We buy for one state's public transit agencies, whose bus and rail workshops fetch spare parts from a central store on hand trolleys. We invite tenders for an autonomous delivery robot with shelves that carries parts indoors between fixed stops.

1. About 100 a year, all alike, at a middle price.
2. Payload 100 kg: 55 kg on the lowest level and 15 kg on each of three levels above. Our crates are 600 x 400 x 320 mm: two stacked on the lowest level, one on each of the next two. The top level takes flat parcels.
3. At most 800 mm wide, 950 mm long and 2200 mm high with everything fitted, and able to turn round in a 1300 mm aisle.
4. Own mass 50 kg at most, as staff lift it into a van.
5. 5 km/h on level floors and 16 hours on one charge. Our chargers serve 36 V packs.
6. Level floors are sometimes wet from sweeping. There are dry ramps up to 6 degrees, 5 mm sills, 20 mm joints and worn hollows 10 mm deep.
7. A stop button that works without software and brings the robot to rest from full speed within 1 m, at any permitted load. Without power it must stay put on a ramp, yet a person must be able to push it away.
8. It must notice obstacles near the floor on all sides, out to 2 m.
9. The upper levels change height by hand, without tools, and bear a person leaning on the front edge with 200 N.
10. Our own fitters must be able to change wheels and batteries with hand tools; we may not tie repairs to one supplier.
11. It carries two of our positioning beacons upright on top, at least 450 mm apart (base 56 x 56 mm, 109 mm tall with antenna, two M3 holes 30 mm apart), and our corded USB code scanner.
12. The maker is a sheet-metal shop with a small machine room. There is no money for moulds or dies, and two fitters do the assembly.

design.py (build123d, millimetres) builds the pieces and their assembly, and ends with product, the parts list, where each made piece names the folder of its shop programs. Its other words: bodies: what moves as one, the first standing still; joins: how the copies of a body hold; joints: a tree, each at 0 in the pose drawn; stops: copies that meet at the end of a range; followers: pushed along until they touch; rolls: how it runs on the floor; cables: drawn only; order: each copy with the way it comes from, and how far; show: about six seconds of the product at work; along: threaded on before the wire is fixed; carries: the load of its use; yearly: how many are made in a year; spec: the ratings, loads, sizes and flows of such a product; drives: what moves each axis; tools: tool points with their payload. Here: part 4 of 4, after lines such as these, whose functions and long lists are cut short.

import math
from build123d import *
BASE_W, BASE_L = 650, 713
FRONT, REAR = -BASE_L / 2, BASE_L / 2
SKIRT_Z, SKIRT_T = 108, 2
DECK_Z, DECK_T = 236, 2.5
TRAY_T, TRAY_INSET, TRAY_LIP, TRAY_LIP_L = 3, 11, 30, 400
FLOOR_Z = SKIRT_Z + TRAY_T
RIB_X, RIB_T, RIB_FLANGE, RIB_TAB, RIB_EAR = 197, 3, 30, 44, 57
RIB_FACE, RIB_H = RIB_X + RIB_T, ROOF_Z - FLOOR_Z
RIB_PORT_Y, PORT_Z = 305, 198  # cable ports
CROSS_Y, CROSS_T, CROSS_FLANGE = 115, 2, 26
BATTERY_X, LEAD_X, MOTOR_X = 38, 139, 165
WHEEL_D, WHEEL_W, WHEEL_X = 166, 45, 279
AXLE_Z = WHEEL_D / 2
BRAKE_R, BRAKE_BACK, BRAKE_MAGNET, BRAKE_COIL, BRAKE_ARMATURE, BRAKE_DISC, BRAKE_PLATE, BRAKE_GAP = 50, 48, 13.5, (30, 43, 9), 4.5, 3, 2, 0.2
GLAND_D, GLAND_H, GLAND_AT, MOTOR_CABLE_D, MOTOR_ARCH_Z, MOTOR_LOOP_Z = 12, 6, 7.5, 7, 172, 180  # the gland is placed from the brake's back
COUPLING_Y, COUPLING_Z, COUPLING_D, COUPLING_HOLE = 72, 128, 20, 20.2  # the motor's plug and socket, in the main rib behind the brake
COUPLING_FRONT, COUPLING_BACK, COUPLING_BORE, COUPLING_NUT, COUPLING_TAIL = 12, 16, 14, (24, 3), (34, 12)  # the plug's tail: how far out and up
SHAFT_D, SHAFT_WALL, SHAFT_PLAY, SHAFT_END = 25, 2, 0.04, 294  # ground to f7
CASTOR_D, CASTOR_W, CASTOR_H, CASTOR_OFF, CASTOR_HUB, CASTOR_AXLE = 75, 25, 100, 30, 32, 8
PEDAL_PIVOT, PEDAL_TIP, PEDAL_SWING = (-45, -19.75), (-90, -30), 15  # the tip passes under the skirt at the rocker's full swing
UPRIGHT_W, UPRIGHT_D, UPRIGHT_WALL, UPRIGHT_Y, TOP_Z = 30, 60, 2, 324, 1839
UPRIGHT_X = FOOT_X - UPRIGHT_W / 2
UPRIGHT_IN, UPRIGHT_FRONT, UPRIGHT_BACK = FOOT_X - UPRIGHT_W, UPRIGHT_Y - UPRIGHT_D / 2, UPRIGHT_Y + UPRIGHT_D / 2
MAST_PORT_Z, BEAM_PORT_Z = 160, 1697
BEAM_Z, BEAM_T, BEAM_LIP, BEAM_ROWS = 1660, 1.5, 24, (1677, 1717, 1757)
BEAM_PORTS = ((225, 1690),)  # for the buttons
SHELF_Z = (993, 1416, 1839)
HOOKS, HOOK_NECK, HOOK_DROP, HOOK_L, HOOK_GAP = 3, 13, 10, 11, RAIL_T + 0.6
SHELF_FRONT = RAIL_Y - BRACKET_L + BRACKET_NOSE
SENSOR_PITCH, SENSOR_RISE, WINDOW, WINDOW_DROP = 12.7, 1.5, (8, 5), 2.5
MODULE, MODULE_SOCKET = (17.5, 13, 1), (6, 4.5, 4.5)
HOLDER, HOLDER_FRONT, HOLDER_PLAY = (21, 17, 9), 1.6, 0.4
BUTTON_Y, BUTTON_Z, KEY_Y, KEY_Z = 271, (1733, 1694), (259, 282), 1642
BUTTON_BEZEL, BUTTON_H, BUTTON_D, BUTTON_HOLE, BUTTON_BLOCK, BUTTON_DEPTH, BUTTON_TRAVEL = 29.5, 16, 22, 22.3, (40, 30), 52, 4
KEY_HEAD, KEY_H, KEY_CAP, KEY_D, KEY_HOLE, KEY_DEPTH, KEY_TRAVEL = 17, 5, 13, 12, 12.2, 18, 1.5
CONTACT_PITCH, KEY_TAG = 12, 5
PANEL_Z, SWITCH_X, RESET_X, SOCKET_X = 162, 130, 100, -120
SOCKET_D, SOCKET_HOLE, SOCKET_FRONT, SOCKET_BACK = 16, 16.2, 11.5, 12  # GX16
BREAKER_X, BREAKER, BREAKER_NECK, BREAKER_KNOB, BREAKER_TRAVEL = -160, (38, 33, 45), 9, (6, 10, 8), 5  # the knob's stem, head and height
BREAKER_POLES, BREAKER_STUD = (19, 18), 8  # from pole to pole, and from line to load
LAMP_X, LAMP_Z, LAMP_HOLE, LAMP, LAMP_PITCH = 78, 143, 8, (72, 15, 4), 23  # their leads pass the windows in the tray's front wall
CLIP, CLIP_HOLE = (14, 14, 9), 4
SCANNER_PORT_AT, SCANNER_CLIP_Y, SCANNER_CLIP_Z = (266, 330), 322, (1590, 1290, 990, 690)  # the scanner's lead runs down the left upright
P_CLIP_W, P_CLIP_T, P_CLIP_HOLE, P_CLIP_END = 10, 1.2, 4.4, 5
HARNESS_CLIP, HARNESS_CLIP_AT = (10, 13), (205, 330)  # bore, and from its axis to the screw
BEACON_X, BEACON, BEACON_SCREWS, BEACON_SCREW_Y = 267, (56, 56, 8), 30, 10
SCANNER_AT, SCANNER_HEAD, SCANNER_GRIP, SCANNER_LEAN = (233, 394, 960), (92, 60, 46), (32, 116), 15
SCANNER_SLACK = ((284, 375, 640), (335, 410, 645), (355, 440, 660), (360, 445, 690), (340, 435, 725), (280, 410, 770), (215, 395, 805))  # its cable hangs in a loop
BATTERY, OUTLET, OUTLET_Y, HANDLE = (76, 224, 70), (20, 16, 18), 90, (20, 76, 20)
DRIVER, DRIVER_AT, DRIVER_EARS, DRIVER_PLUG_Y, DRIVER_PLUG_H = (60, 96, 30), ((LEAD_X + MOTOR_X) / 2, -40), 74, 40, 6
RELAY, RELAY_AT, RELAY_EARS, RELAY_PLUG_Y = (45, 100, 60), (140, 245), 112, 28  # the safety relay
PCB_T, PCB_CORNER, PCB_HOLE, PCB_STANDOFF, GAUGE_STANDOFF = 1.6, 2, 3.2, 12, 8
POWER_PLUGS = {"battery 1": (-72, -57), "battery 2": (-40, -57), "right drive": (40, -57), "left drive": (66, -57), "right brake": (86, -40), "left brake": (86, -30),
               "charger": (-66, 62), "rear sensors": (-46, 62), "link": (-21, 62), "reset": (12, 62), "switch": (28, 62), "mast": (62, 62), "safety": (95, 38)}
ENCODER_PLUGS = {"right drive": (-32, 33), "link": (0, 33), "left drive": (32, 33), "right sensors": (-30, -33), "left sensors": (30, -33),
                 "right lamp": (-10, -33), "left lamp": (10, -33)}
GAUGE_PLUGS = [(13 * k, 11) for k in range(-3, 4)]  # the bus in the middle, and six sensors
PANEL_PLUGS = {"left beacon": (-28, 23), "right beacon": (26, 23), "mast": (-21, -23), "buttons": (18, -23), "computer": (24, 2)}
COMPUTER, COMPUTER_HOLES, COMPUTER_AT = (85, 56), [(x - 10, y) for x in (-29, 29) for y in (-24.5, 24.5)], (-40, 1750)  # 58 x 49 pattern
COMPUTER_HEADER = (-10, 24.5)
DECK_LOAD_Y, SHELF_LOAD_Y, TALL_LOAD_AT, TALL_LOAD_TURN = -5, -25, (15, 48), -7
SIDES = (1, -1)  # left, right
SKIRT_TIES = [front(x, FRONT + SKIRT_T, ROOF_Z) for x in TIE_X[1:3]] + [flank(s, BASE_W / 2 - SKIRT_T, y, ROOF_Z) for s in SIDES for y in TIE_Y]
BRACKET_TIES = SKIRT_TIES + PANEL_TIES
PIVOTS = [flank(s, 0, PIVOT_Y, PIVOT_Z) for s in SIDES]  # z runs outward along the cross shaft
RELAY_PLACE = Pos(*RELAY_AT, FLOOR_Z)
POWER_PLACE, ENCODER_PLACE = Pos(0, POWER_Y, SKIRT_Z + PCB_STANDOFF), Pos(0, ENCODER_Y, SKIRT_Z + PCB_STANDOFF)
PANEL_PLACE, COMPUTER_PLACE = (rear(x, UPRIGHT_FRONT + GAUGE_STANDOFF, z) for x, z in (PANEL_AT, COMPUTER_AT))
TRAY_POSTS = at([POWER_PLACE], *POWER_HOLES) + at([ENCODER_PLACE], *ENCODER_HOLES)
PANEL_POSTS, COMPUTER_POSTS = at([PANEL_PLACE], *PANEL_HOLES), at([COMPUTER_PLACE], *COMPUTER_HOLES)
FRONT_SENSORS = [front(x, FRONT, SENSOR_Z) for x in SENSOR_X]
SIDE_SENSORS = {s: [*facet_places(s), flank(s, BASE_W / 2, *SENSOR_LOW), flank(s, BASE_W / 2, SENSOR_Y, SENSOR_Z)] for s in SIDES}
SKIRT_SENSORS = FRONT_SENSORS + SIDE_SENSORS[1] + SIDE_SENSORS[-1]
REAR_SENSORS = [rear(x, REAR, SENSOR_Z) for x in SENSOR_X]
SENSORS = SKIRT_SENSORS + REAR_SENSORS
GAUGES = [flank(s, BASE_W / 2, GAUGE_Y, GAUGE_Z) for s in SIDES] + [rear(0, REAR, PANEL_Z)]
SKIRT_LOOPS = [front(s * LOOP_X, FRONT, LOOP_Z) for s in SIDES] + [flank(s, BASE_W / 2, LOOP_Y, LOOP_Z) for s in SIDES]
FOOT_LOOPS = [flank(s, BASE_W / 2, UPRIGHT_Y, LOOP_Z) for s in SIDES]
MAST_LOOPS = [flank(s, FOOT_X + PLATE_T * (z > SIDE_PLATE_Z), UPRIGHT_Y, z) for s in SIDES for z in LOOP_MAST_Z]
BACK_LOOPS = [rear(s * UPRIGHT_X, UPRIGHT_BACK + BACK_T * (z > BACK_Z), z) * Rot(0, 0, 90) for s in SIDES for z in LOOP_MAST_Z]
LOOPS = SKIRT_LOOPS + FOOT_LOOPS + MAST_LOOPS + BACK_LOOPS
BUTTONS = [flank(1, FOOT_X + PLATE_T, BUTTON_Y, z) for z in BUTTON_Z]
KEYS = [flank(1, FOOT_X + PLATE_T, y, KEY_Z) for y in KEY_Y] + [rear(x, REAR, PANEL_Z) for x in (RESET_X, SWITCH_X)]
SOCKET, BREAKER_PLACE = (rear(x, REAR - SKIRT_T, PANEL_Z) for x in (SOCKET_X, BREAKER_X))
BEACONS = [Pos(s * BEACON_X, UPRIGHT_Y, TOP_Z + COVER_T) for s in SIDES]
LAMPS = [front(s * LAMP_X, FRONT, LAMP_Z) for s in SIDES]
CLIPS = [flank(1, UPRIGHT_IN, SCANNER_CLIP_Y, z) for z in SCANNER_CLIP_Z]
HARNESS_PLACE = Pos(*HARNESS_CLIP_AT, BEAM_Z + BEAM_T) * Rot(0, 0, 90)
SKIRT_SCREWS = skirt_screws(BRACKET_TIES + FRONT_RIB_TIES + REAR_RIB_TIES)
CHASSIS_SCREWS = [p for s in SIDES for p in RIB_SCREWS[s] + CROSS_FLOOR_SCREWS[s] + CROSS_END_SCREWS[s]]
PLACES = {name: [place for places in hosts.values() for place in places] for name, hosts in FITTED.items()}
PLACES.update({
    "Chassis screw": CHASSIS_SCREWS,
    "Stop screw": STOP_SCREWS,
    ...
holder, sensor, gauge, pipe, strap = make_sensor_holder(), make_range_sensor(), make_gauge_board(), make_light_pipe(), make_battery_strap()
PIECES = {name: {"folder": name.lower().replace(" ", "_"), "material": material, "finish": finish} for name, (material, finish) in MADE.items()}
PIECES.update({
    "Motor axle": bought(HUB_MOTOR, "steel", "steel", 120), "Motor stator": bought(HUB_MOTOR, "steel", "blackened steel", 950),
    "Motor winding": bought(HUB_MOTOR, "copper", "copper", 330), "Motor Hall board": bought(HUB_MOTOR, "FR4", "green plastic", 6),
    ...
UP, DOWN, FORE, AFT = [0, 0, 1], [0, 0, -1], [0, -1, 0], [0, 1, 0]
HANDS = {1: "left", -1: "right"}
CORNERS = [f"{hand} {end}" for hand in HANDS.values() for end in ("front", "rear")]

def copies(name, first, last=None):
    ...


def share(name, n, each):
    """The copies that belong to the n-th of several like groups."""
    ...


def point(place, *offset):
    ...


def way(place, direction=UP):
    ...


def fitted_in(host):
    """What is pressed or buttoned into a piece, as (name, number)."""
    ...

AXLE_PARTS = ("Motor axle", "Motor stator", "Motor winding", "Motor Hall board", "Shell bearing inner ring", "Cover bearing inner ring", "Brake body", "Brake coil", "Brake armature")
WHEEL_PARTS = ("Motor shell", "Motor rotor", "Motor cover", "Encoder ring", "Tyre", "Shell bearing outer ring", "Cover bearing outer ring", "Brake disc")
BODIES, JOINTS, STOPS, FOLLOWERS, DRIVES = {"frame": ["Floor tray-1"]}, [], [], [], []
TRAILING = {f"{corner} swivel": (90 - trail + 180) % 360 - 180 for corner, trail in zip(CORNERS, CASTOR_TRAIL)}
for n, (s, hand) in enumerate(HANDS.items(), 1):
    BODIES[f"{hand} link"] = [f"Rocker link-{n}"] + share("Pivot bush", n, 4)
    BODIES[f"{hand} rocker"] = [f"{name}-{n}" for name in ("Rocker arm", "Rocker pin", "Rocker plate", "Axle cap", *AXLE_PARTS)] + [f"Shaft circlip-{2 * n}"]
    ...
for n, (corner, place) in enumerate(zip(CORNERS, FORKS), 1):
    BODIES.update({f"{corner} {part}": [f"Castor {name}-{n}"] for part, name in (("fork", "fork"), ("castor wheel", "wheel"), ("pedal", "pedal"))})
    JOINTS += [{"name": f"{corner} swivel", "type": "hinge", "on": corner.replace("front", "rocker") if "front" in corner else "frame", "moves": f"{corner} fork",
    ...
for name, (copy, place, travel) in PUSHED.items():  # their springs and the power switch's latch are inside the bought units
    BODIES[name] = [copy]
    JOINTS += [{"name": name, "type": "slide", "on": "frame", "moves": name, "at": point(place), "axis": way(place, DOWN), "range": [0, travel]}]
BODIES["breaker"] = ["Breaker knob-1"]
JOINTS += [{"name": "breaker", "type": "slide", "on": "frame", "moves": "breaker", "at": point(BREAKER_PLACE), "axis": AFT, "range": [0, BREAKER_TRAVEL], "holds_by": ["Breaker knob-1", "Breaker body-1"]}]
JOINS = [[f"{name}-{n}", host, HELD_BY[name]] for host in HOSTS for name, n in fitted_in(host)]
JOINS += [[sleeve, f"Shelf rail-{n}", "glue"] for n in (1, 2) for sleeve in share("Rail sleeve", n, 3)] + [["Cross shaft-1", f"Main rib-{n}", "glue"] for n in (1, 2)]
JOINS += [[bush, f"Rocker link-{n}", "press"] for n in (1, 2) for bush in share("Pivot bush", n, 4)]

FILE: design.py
JOINS += [[circlip, shaft, "snap"] for n in (1, 2) for circlip, shaft in zip(share("Shaft circlip", n, 2), ("Cross shaft-1", f"Rocker pin-{n}"))]
JOINS += [[stiffener, f"Shelf-{n}", "weld"] for n in (1, 2, 3) for stiffener in share("Shelf stiffener", n, 2)]  # spot welds along both feet
JOINS += [[bracket, f"Shelf-{n}", "weld"] for n in (1, 2, 3) for bracket in share("Shelf bracket", n, 2)]  # two spot welds in each side flange keep the tabs in their slots
# Lamps, cable clips and battery pads stick by their own adhesive backs
JOINS += [[f"Warning lamp-{n}", "Skirt-1", "glue"] for n in (1, 2)]
JOINS += [[clip, "Left upright-1", "glue"] for clip in copies("Cable clip", 1, len(CLIPS))]
JOINS += [[f"Battery pad-{n}", "Floor tray-1", "glue"] for n in (1, 2)] + [[f"Battery end pad-{n}", f"Cross rib-{n}", "glue"] for n in (1, 2)]
STACKS = [["Deck-1", *copies("Flat carton", 1, 4)], ["Shelf-1", *copies("Flat carton", 5, 6)], ["Shelf-2", "Tall carton-1"], ["Scanner cradle-1", "Code scanner-1"]]
JOINS += [[upper, lower, "rests"] for stack in STACKS for lower, upper in zip(stack, stack[1:])]


# Order of assembly
def put(names, direction=UP, travel=60):
    return [{"put": [names] if isinstance(names, str) else names, "from": direction, "travel": travel}]


def group(name, *steps):
    return [{"group": name, "steps": [step for part in steps for step in part]}]


def drive(name, travel, numbers=None):
    """Fasteners come in along their own axes, all those of one direction in one step."""
    ways = {}
    for n in numbers or range(1, len(PLACES[name]) + 1):
        ways.setdefault(tuple(way(PLACES[name][n - 1], DOWN if "standoff" in name else UP)), []).append(f"{name}-{n}")
    return [step for direction, names in ways.items() for step in put(names, list(direction), travel)]


def dressed(host, but=()):
    """A piece with all that is pressed into it."""
    parts = [part for part in fitted_in(host) if part not in but]
    return [{"put": [host]}] + [step for name in dict(parts) for step in drive(name, 32 if "sleeve" in name else 14, [n for other, n in parts if other == name])]


def looped(loops, screws):
    return drive("Strap loop", 25, [LOOPS.index(loop) + 1 for loop in loops]) + drive(screws, 18)


def sensors(first, last):
    steps = []
    for n in range(first, last + 1):
        steps += group(f"sensor {n}", [{"put": [f"Sensor holder-{n}"]}], put(f"Range sensor-{n}", UP, 20)) + put(f"@sensor {n}", way(SENSORS[n - 1], DOWN), 12)
    return steps + drive("Sensor screw", 12, range(2 * first - 1, 2 * last + 1))


def gauge(n):
    first = len(TRAY_POSTS + PANEL_POSTS) + 2 * n - 1
    return put(f"Gauge board-{n}", way(GAUGES[n - 1], DOWN), 20) + drive("Board screw", 10, (first, first + 1))


def brackets(first, last):
    steps = []
    for n in range(first, last + 1):
        steps += group(f"bracket {n}", dressed(f"Angle bracket-{n}")) + put(f"@bracket {n}", way(BRACKET_TIES[n - 1], DOWN), 20)
    return steps + drive("Skirt screw", 16, range(2 * first - 1, 2 * last + 1))


def key_switch(n, cap):
    return put([f"Key body-{n}", cap], way(KEYS[n - 1]), 30) + put(f"Key nut-{n}", way(KEYS[n - 1], DOWN), 25)


def main_rib_with_stops(n):
    steps = dressed(f"Main rib-{n}") + put(f"Motor socket-{n}", way(PIVOTS[n - 1], DOWN), 20) + put(f"Motor socket nut-{n}", way(PIVOTS[n - 1]), 15)
    for k in (2 * n - 1, 2 * n):
        buffer = group(f"buffer {n}", [{"put": [f"Bump stop-{k}"]}], put(f"Setting nut-{n}", UP, 20)) + put(f"@buffer {n}", DOWN, 20) if k % 2 else put(f"Bump stop-{k}", DOWN, 20)
        steps += group(f"stop {k}", dressed(f"Stop bracket-{k}"), buffer, put(f"Bump stop nut-{k}", UP, 20)) + put(f"@stop {k}", way(PIVOTS[n - 1]), 20)
    below, above = share("Damper nut", n, 2)
    steps += group(f"damper {n}", dressed(f"Damper bracket-{n}"), put([f"Damper body-{n}", f"Damper rod-{n}"], DOWN, 40), put(below, DOWN, 70), put(above, UP, 40))
    return steps + put(f"@damper {n}", way(PIVOTS[n - 1]), 20) + drive("Stop screw", 16, range(4 * n - 3, 4 * n + 1)) + drive("Damper screw", 12, (2 * n - 1, 2 * n))


def rocker(n):
    """Built aside with its link, then slid on the cross shaft after the saddle's bush."""
    out, back, bushes, shims = way(PIVOTS[n - 1]), way(PIVOTS[n - 1], DOWN), share("Pivot bush", n, 4), share("Shim ring", n, 4)
    steps = group(f"link {n}", [{"put": [f"Rocker link-{n}"]}], put(bushes[::2], back, 20), put(bushes[1::2], out, 20))
    steps += group(f"rocker {n}", [{"put": [f"Rocker arm-{n}"]}], put(f"Rocker pin-{n}", out, 30), drive("Pin screw", 22, range(4 * n - 3, 4 * n + 1)),
                   put(shims[2], out), put(f"@link {n}", out), put(shims[3], out, 10), put(f"Shaft circlip-{2 * n}", out, 10))
    return steps + put(shims[0], out, 100) + put(f"Saddle bush-{n}", out, 100) + put(f"@rocker {n}", out, 100) + put(shims[1], out, 10) + put(f"Shaft circlip-{2 * n - 1}", out, 10)


END_SCREWS = [n for n, place in enumerate(CHASSIS_SCREWS, 1) if place.position.Z > FLOOR_Z]
HIGH_BOLTS = [n for n, place in enumerate(PLACES["Upright bolt"], 1) if place.position.Z > DECK_Z]
ORDER = dressed("Floor tray-1")
ORDER += group("ribs", main_rib_with_stops(1), *[group(rib.lower(), dressed(rib)) + put("@" + rib.lower(), [-1, 0, 0], 40) for rib in ("Cross rib-1", "Cross rib-2")],
               group("right rib", main_rib_with_stops(2)), put("@right rib", [-1, 0, 0], 40), drive("Chassis screw", 16, END_SCREWS), put("Cross shaft-1", [1, 0, 0], 2 * SHAFT_END), rocker(1), rocker(2))
ORDER += put("@ribs", UP, 170) + drive("Chassis screw", 16, [n for n in range(1, len(CHASSIS_SCREWS) + 1) if n not in END_SCREWS])
ORDER += put(copies("Castor pad", 1, 2) + copies("Rocker plate", 1, 2), DOWN) + drive("Rocker plate screw", 22)
for n in range(1, 5):
    ORDER += put([f"Castor {part}-{n}" for part in ("plate", "fork", "wheel", "pedal")], DOWN)
ORDER += drive("Castor bolt", 26)
for n, s in enumerate(SIDES, 1):  # the front nuts come in from the side, under the link
    ORDER += [{"put": share("Castor nut", 2 * n - 1, 4), "path": [[0, 0, 18], [s * 110, 0, 0]]}] + put(share("Castor nut", 2 * n, 4), UP, 18)
for n, (s, hand) in enumerate(HANDS.items(), 1):
    ORDER += [{"put": [f"{hand.title()} mudguard-1"], "path": [[s * 4, 0, 0], [0, 0, TRAY_LIP - 2], [s * 130, 0, 0]]}] + drive("Guard screw", 10, (2 * n - 1, 2 * n))
    ORDER += put([f"{name}-{n}" for name in (*AXLE_PARTS, *WHEEL_PARTS, "Brake lever")], DOWN, 100) + put(f"Axle cap-{n}", DOWN, 30) + drive("Cap screw", 33, (2 * n - 1, 2 * n))
    ORDER += [{"put": [f"Motor plug-{n}"], "path": [[s * 10, 0, 0], [0, 0, -45], [0, 40, 0], [0, 0, -100]]}]
ORDER += [{"put": [f"Motor controller-{n}"], "path": [[0, 0, 10], [-s * 8, 0, 0], [0, 0, 120]]} for n, s in enumerate(SIDES, 1)]
ORDER += put(["Power board-1", "Encoder board-1", "Safety relay-1"], UP, 130) + drive("Board screw", 10, range(1, len(TRAY_POSTS) + 1)) + drive("Controller screw", 12) + drive("Relay screw", 12)
ORDER += put(copies("Battery pad", 1, 2), UP, 130) + put("Battery end pad-1", FORE, 20) + put("Battery end pad-2", AFT, 20)
ORDER += put("Battery-1", UP, 130) + put("Battery-2", UP, 130) + put(copies("Battery strap", 1, 2), UP, 130) + drive("Strap screw", 16)
for n, (s, hand) in enumerate(HANDS.items(), 1):
    ORDER += group(f"{hand} inner foot", dressed(f"Inner foot-{n}")) + put(f"@{hand} inner foot", UP, 130) + drive("Inner foot screw", 16, (2 * n - 1, 2 * n))
    ORDER += group(f"{hand} upright", dressed(f"{hand.title()} upright-1")) + put(f"@{hand} upright", [s, 0, 0], 40)
    ORDER += group(f"{hand} foot", dressed(f"Foot plate-{n}")) + put(f"@{hand} foot", [s, 0, 0], 20)
    ORDER += drive("Upright bolt", 48, [k for k in HIGH_BOLTS if PLACES["Upright bolt"][k - 1].position.X * s > 0])
ORDER += group("skirt", dressed("Skirt-1"), brackets(1, len(SKIRT_TIES)), sensors(1, len(SKIRT_SENSORS)), gauge(1), gauge(2)) + put("@skirt", FORE, BASE_L + 20)
ORDER += group("rear panel", dressed("Rear panel-1"), brackets(len(SKIRT_TIES) + 1, len(BRACKET_TIES)), sensors(len(SKIRT_SENSORS) + 1, len(SENSORS)), gauge(3), key_switch(3, "Black button-2"),
               put(["Power switch body-1", "Power switch button-1"], AFT, 30), put("Power switch nut-1", FORE, 25), put("Charging socket-1", FORE, 20), put("Charging socket nut-1", AFT, 15),
               put(["Breaker body-1", "Breaker knob-1"], FORE, 20), put("Breaker nut-1", AFT, 20))
ORDER += put("@rear panel", AFT, 70) + drive("Skirt screw", 16, range(2 * len(BRACKET_TIES) + 1, len(SKIRT_SCREWS) + 1)) + drive("Foot screw", 16)
ORDER += drive("Upright bolt", 48, [n for n in range(1, len(PLACES["Upright bolt"]) + 1) if n not in HIGH_BOLTS])
ORDER += looped(SKIRT_LOOPS + FOOT_LOOPS, "Base loop screw")
for n, hand in enumerate(HANDS.values(), 1):  # spacers and block are threaded on the rail's screws before it is offered up
    ORDER += group(f"{hand} rail", [{"put": [f"Shelf rail-{n}"]}], put(share("Rail sleeve", n, 3), AFT, 30), drive("Rail screw", 92, range(4 * n - 3, 4 * n + 1)),
                   put(share("Rail spacer", n, 4), AFT, 95), put(f"Rail block-{n}", AFT, 80)) + put(f"@{hand} rail", FORE, 40)
ORDER += drive("Rail bolt", 48) + drive("Rail nut", 14)
ORDER += group("beam", dressed("Top beam-1", but=[("Beam grommet", 1)]), put(["Panel board-1", "Computer-1"], AFT), drive("Computer screw", 10),
               drive("Board screw", 10, range(len(TRAY_POSTS) + 1, len(TRAY_POSTS + PANEL_POSTS) + 1)), put("Harness clip-1", AFT, 40), drive("Clip screw", 10))
ORDER += put("@beam", AFT, 70) + drive("Beam grommet", 14, [1])
ORDER += group("buttons", [{"put": ["Button plate-1"]}], put(["Button head-1", "Green button-1"], [1, 0, 0], 20), put(["Button head-2", "Red stop button-1"], [1, 0, 0], 20),
               put(copies("Button contact block", 1, 2), [-1, 0, 0], 20), key_switch(1, "Blue button-1"), key_switch(2, "Black button-1"))
ORDER += put("@buttons", [1, 0, 0], 70) + put("Side plate-1", [-1, 0, 0], 20) + drive("Beam screw", 42) + put("Button guard-1", FORE, 40) + drive("Guard screw", 10, (5, 6))

ORDER += group("beacons", [{"put": ["Beam cover-1"]}], put(["Beacon-1", "Antenna-1", "Beacon microphone-1"]), put(["Beacon-2", "Antenna-2"]), drive("Beacon screw", 10))
ORDER += put("@beacons") + drive("Cover screw", 10) + [{"put": copies("Cable clip", 1, len(CLIPS)), "path": [[-10, 0, 0], [0, 60, 0]]}]
ORDER += put(["Back panel-1", "Scanner cradle-1"], AFT, 40) + drive("Panel screw", 18) + looped(MAST_LOOPS + BACK_LOOPS, "Mast loop screw")
for n in (1, 2, 3):
    ORDER += group(f"shelf {n}", [{"put": [f"Shelf-{n}"]}], put(share("Shelf stiffener", n, 2), DOWN, 30), put(f"Shelf bracket-{2 * n - 1}", [1, 0, 0], 10), put(f"Shelf bracket-{2 * n}", [-1, 0, 0], 10),
                   drive("Shelf screw", 10, (2 * n - 1, 2 * n)), drive("Shelf nut", 8, (2 * n - 1, 2 * n)))
    ORDER += [{"put": [f"@shelf {n}"], "path": [[0, 0, HOOK_DROP + 0.5], [0, -60, 0]]}]
ORDER += put(copies("Warning lamp", 1, 2), FORE, 20) + [{"put": ["Code scanner-1"], "path": [[5, 0, 20], [0, 90, 0]]}]
ORDER += put("Deck-1", FORE, BASE_L + 20) + drive("Deck screw", 16)
ORDER += [{"put": [carton], "path": [[0, 0, 8], [0, -BASE_L, 0]]} for stack in STACKS[:3] for carton in stack[1:]]


# Cables
BUS_D, BEND = 2.6, 3.1  # the thinnest sheathed cable; bend radius in diameters
XT60_PITCH, RED = 7.2, "#c8322d plastic"


def cable(d, *corners, finish="black rubber", riding=0, body="frame"):
    """Straight runs from corner to corner with round bends; the first few points may ride on another body."""
    corners = [Vector(*corner) for corner in corners]
    ways = [(b - a).normalized() for a, b in zip(corners, corners[1:])]
    through = [(corners[0], ways[0])]
    for corner, before, after in zip(corners[1:], ways, ways[1:]):
        reach = BEND * d * math.tan(math.radians(before.get_angle(after)) / 2)
        through += [(corner - before * reach, before), (corner + after * reach, after)]
    through += [(corners[-1], ways[-1])]
    return {"d": d, "finish": finish, "through": [[body if k < riding else "frame", [round(v, 2) for v in at], [round(v, 4) for v in to]] for k, (at, to) in enumerate(through)]}


def lead(place, xy, foot, length):
    """The two corners of a lead that stands on a socket."""
    return [point(place, *xy, foot), point(place, *xy, foot + length)]


def power_lead(name, z, dx=0):
    x, y = POWER_PLUGS[name]
    return lead(POWER_PLACE, (x + dx, y), PCB_T, z - POWER_PLACE.position.Z - PCB_T)


def encoder_lead(name, z):
    return lead(ENCODER_PLACE, ENCODER_PLUGS[name], PCB_T, z - ENCODER_PLACE.position.Z - PCB_T)


def panel_lead(name, length, dx=0):
    x, y = PANEL_PLUGS[name]
    return lead(PANEL_PLACE, (x + dx, y), PCB_T, length)


def sensor_lead(place):
    return lead(place, (0, -WINDOW_DROP), -SKIRT_T - HOLDER_FRONT - MODULE[2] - MODULE_SOCKET[2], -11)


def star(place, ends, side=1):
    """A lead to each socket of a gauge board; those of the middle sockets stand further off, clear of the others."""
    return [cable(BUS_D, *end, *lead(place, plug, -GAUGE_STANDOFF - PCB_T, -run)[::-1], finish="grey rubber")
            for end, plug, run in zip(ends, GAUGE_PLUGS[::side], (14, 18, 22, 26, 30, 34, 14)) if end]


PLUG_Z = FLOOR_Z + DRIVER[2] + DRIVER_PLUG_H
MOTOR_PLUG_Y, SIGNAL_PLUG_Y = DRIVER_AT[1] + DRIVER_PLUG_Y, DRIVER_AT[1] - DRIVER_PLUG_Y
HARNESS_X, BAY_EXIT_Y = UPRIGHT_X + 7, CROSS_Y + 20
CLIPPED = {name: [point(HARNESS_PLACE, across, along, P_CLIP_T + HARNESS_CLIP[0] / 2) for along in (-20, 35)] for name, across in (("mast", 1.9), ("scanner", -3.1))}
CABLES = []
for n, s in enumerate((-1, 1), 1):
    # Each pack's minus runs to its XT60 on the board, and its plus by way of a pole of the breaker
    plus, minus, tab_y = s * BATTERY_X - XT60_PITCH / 2, s * BATTERY_X + XT60_PITCH / 2, OUTLET_Y + OUTLET[1] / 2
    line, load = (lead(BREAKER_PLACE, (-s * BREAKER_POLES[0] / 2, j * BREAKER_POLES[1] / 2), -BREAKER[2] - BREAKER_STUD, -run) for j, run in ((1, 25), (-1, 55 - 8 * s)))
    CABLES += [cable(3.4, (minus, tab_y, PORT_Z), (minus, BAY_EXIT_Y, PORT_Z), *power_lead(f"battery {n}", PORT_Z - 5, XT60_PITCH / 2)[::-1]),
               cable(3.4, (plus, tab_y, PORT_Z), (plus, BAY_EXIT_Y, PORT_Z), (plus, BAY_EXIT_Y + 25, PORT_Z + 24), (*line[1][:2], PORT_Z + 24), *line[::-1], finish=RED),
               cable(3.4, *load, *power_lead(f"battery {n}", load[0][2], -XT60_PITCH / 2)[::-1], finish=RED)]
for s, hand in HANDS.items():
    x, gland_x, tail_x = s * MOTOR_X, s * (WHEEL_X - BRAKE_BACK + GLAND_AT), s * (RIB_FACE + COUPLING_TAIL[0])
    crossing = [*power_lead("left drive", PORT_Z)] if s > 0 else [*power_lead("right drive", PORT_Z - 35), (0, CROSS_Y + 50, PORT_Z - 35), (40 - LEAD_X, CROSS_Y + 50, PORT_Z - 35)]
    middle, high = s * DRIVER_AT[0], PORT_Z + 7
    braking = power_lead("left brake", high + 5) if s > 0 else [*power_lead("right brake", PORT_Z - 22), (50 - LEAD_X, CROSS_Y + 84, PORT_Z - 22)]
    CABLES += [cable(7, *crossing, (s * LEAD_X, CROSS_Y + 50, PORT_Z), (s * LEAD_X, MOTOR_PLUG_Y, PORT_Z), (s * LEAD_X, MOTOR_PLUG_Y, PLUG_Z)),
               cable(5, *braking, (s * LEAD_X, CROSS_Y + 55, high), (s * LEAD_X, CROSS_Y - 25, high), (middle, CROSS_Y - 65, high), (middle, SIGNAL_PLUG_Y, high),
                     (middle, SIGNAL_PLUG_Y, PLUG_Z)),
               # The motor's own lead arches outboard of the rear stop to its plug, 4 clear of stop and mudguard over the whole travel; a second runs from the socket to the controller
               cable(MOTOR_CABLE_D, (gland_x, 0, AXLE_Z + BRAKE_R + GLAND_H), (gland_x, 0, MOTOR_ARCH_Z), (tail_x, COUPLING_Y, MOTOR_ARCH_Z), (tail_x, COUPLING_Y, COUPLING_Z + COUPLING_TAIL[1]),
                     riding=2, body=f"{hand} rocker"),
               cable(MOTOR_CABLE_D, (s * (RIB_FACE - COUPLING_BACK), COUPLING_Y, COUPLING_Z), (middle, COUPLING_Y, COUPLING_Z), (middle, COUPLING_Y, MOTOR_LOOP_Z), (x, MOTOR_PLUG_Y, MOTOR_LOOP_Z),
                     (x, MOTOR_PLUG_Y, PLUG_Z)),
               cable(4, *encoder_lead(f"{hand} drive", PORT_Z), (s * LEAD_X, -CROSS_Y - 35, PORT_Z), (s * LEAD_X, SIGNAL_PLUG_Y, PORT_Z), (s * LEAD_X, SIGNAL_PLUG_Y, PLUG_Z), finish="grey rubber")]
    bus, near, far = ([(s * (RIB_X + dx), dy - RIB_PORT_Y, PORT_Z + dz) for dx in (-22 - 4 * k, 45)] for k, (dy, dz) in enumerate(((3, -2), (-3, -2), (0, 3))))
    first, second, low, beside = map(sensor_lead, SIDE_SENSORS[s])
    CABLES += star(GAUGES[s < 0], [low, second, first, encoder_lead(f"{hand} sensors", PORT_Z - 20) + bus, sensor_lead(FRONT_SENSORS[s + 1]) + near,
                                   sensor_lead(FRONT_SENSORS[1]) + far if s > 0 else None, beside], s)
CABLES += star(GAUGES[2], [sensor_lead(REAR_SENSORS[2]), None, sensor_lead(REAR_SENSORS[1]), power_lead("rear sensors", PORT_Z - 25), None, None, sensor_lead(REAR_SENSORS[0])])
CABLES += [
    # The link cable runs beside the packs, so that they and their straps lift out
    cable(5, *encoder_lead("link", PORT_Z), *[(7 - LEAD_X, j * (BAY_EXIT_Y + 10), PORT_Z - 3) for j in (-1, 1)], *power_lead("link", PORT_Z + 15)[::-1], finish="grey rubber"),
    cable(6, *lead(RELAY_PLACE, (0, RELAY_PLUG_Y), RELAY[2] + DRIVER_PLUG_H, PORT_Z - FLOOR_Z - RELAY[2] - DRIVER_PLUG_H), *power_lead("safety", PORT_Z)[::-1]),
    cable(5, *lead(SOCKET, (0, 0), -SOCKET_BACK, -30), *power_lead("charger", PANEL_Z)[::-1]),
    *[cable(3, *lead(place, (0, 0), -KEY_DEPTH - KEY_TAG, -run), (POWER_PLUGS[name][0], REAR - KEY_DEPTH - KEY_TAG - run, PANEL_Z), *power_lead(name, PANEL_Z)[::-1])
      for place, name, run in ((KEYS[2], "reset", 14), (KEYS[3], "switch", 17.5))],
    cable(6, *power_lead("mast", PORT_Z), (LEAD_X, RIB_PORT_Y, PORT_Z), (RIB_X + 18, RIB_PORT_Y, PORT_Z), (UPRIGHT_IN - 18, UPRIGHT_Y, MAST_PORT_Z), (HARNESS_X, UPRIGHT_Y, MAST_PORT_Z),
          (HARNESS_X, UPRIGHT_Y + 2.5, BEAM_PORT_Z), (UPRIGHT_IN - 20, UPRIGHT_Y + 2.5, BEAM_PORT_Z), *CLIPPED["mast"], *panel_lead("mast", 36)[::-1]),
    cable(3, *panel_lead("computer", 22), *lead(COMPUTER_PLACE, COMPUTER_HEADER, PCB_T + 8.5, 14)[::-1], finish="grey rubber"),
    *[cable(3, *panel_lead(f"{hand} beacon", 30), *lead(place, (0, BEACON_SCREW_Y), 0, -50)[::-1]) for hand, place in zip(HANDS.values(), BEACONS)],
]
for k, (place, dx, dz) in enumerate(((BUTTONS[0], -2, 2), (KEYS[0], -2, -2), (BUTTONS[1], 2, 2), (KEYS[1], 2, -2))):  # side by side through one grommet
    x, z, layer = BEAM_PORTS[0][0] + dx, BEAM_PORTS[0][1] + dz, 11 + 3.5 * k
    terminal = lead(place, (0, 0), -BUTTON_DEPTH, -15) if place in BUTTONS else lead(place, (0, 0), -KEY_DEPTH - KEY_TAG, -40)
    CABLES += [cable(3.2 if place in BUTTONS else BUS_D, *panel_lead("buttons", layer, 5 * k - 7.5), (x, UPRIGHT_FRONT + 2 + layer, z), (x, BUTTON_Y, z), *terminal[::-1])]
SCANNER_RUN = point(CLIPS[-1], 0, 0, CLIP_HOLE / 2 + 1.5 - CLIP[2])[:2]
USB = [point(COMPUTER_PLACE, COMPUTER[0] / 2 + run, -18, PCB_T + 7) for run in (2, 28)]
GRIP = Location(SCANNER_AT) * Location((0, 0, 10), (0, SCANNER_LEAN, 0))
CABLES += [
    *[cable(BUS_D, *encoder_lead(f"{hand} lamp", LAMP_Z), (place.position.X, FRONT + 45, LAMP_Z), point(place)) for hand, place in zip(HANDS.values(), LAMPS)],
    cable(3.5, *USB, (USB[1][0], UPRIGHT_Y, BEAM_Z + 20), *CLIPPED["scanner"][::-1], (SCANNER_PORT_AT[0] - 16, SCANNER_PORT_AT[1], BEAM_Z + 24), (*SCANNER_PORT_AT, BEAM_Z + 18),
          (*SCANNER_PORT_AT, BEAM_Z - 15), (*SCANNER_RUN, SCANNER_CLIP_Z[0] + 20), (*SCANNER_RUN, SCANNER_SLACK[0][2] + 5), *SCANNER_SLACK, *lead(GRIP, (0, 0), -SCANNER_GRIP[1], -25)[::-1]),
]


def rolled(distance):
    return {"roll": distance, **{f"{corner} castor": round(math.degrees(2 * distance / CASTOR_D)) for corner in CORNERS}}


product = {
    "name": "Autonomous shelf delivery robot",
    "yearly": 100,
    "pieces": PIECES,
    "bodies": BODIES,
    "joins": JOINS,
    "joints": JOINTS,
    "stops": STOPS,
    "followers": FOLLOWERS,
    "drives": DRIVES,
    "rolls": {"along": FORE, "wheels": [["left wheel", "Tyre-1"], ["right wheel", "Tyre-2"]]},
    "tools": [{"on": "Deck-1", "at": [0, DECK_LOAD_Y, DECK_Z], "payload_kg": 55}] + [{"on": f"Shelf-{n}", "at": [0, SHELF_LOAD_Y, z], "payload_kg": 15} for n, z in enumerate(SHELF_Z, 1)],
    "carries": [{"on": ["Deck-1"], "newtons": 540}] + [{"on": [shelf], "newtons": 147} for shelf in copies("Shelf", 1, 3)],
    # Rails, all from the power board:
    #   36 V, 2 x 16 A    two packs in parallel (XT60), each with its own protection and a pole of the breaker on the rear panel: pulled out, it leaves the board dead
    #                     and parts the packs. They are charged and changed as a pair.
    #   36 V drives       behind the drive relay, precharged through 10 ohms; 2 x 15 A at peak torque (XT30 sockets, which take no pack; 2 x 2.5 mm2 to each controller), 25 A in the phases
    #   brakes            each behind its own polyfuse: 0.75 A from the drives' rail, through a blocking diode, for 0.7 s to lift, then 0.24 A from 12 V (2.8 W) to stay open; without supply its springs shut it
    #   12 V, 1.5 A       step-down, enabled by the rear switch: safety relay, brakes, relay coils and lamps
    #   5 V, 3 A          step-down, set to 5.25 V for the drop up the mast and enabled by the rear switch: computer, boards, beacons, sensors and scanner.
    #                     Each thin lead of these two rails has a polyfuse, and both converters stand behind one 4 A blade fuse.
    #   42 V, 6.5 A in    from an outside charger, through the rear socket, the charge relay and a 10 A fuse. The packs feed the relay's coil, which returns through
    #                     a bridge in the charger's plug: without the plug the charging pin is dead; with it the safety relay has no supply, whether the charger is on or not.
    # Each hub motor has its own controller; phases, Hall sensors, encoder, brake coil and the lever's switch share the motor's cable.
    # The encoder board commands both controllers and counts the wheels (drive cables), and has a bus to each of the 3 gauge boards.
    # There a bus switch gives each of the 14 range sensors its own branch and lead, since they all have one address.
    # The link cable brings the encoder board 5 V, 12 V for the lamps that it switches, the reset button and the mast's serial line, and takes its drive-enable to the power board.
    # The mast harness feeds the panel board, which serves buttons, beacons and computer; the scanner is on the computer's USB.
    # Its cores are thin-walled: two of 0.34 mm2 for 5 V, two for ground, and nine of 0.14 mm2.
    # Stop, all by wire and in two channels: the red button's two closed contacts feed the safety relay through the mast harness, and the green button starts it.
    # Its instant contacts take 12 V off both controllers' stop inputs (brake cables), and they run down to rest in 1 s: 1.4 m/s2 on the level, 0.5 on ramps.
    # After 1.1 s its delayed contacts open both torque-off channels, one also the brakes' supply and the other their return. The drive relay opens after 1.4 s.
    # The brakes lift only while both controllers' brake contacts, in series, say that they hold torque: if one trips, both coils are dead within 10 ms and the brakes shut.
    # Dropping the drive-enable stops and parks the robot. The controllers report their supply, so a welded drive relay is found at the next stop.
    # To be pushed: the black button, held for 3 s, has the controllers follow the hand at a walk; without supply, the lever behind each wheel is pulled up.
    # Each cable is drawn as one sheath that ends on its socket, without cores and plug
    "cables": CABLES,
    "order": ORDER,  # a fork is turned aside for each castor bolt, cables go in before their clips and covers, and the harness gets its plugs after threading
    "show": [{"move": {"blue button": KEY_TRAVEL}, "seconds": 0.3}, {"move": {"blue button": 0}, "seconds": 0.2}, {"light": True, "seconds": 0.4},
             {"move": {**TRAILING, **rolled(120)}, "seconds": 1}, {"move": rolled(1000), "seconds": 2.6, "steady": True},
             {"move": rolled(1200), "seconds": 0.8}, {"move": {f"{corner} brake": PEDAL_SWING for corner in CORNERS}, "seconds": 0.6}],
    "spec": {"grams": 50000, "size": [None, 660, 1950], "volts": 36, "watts": 53, "run_hours": 16,
             "loads": [{"on": "Shelf-1", "newtons": 200, "way": DOWN, "at": [0, SHELF_FRONT, SHELF_Z[0]]}]},  # a hand that leans on a shelf's edge
}
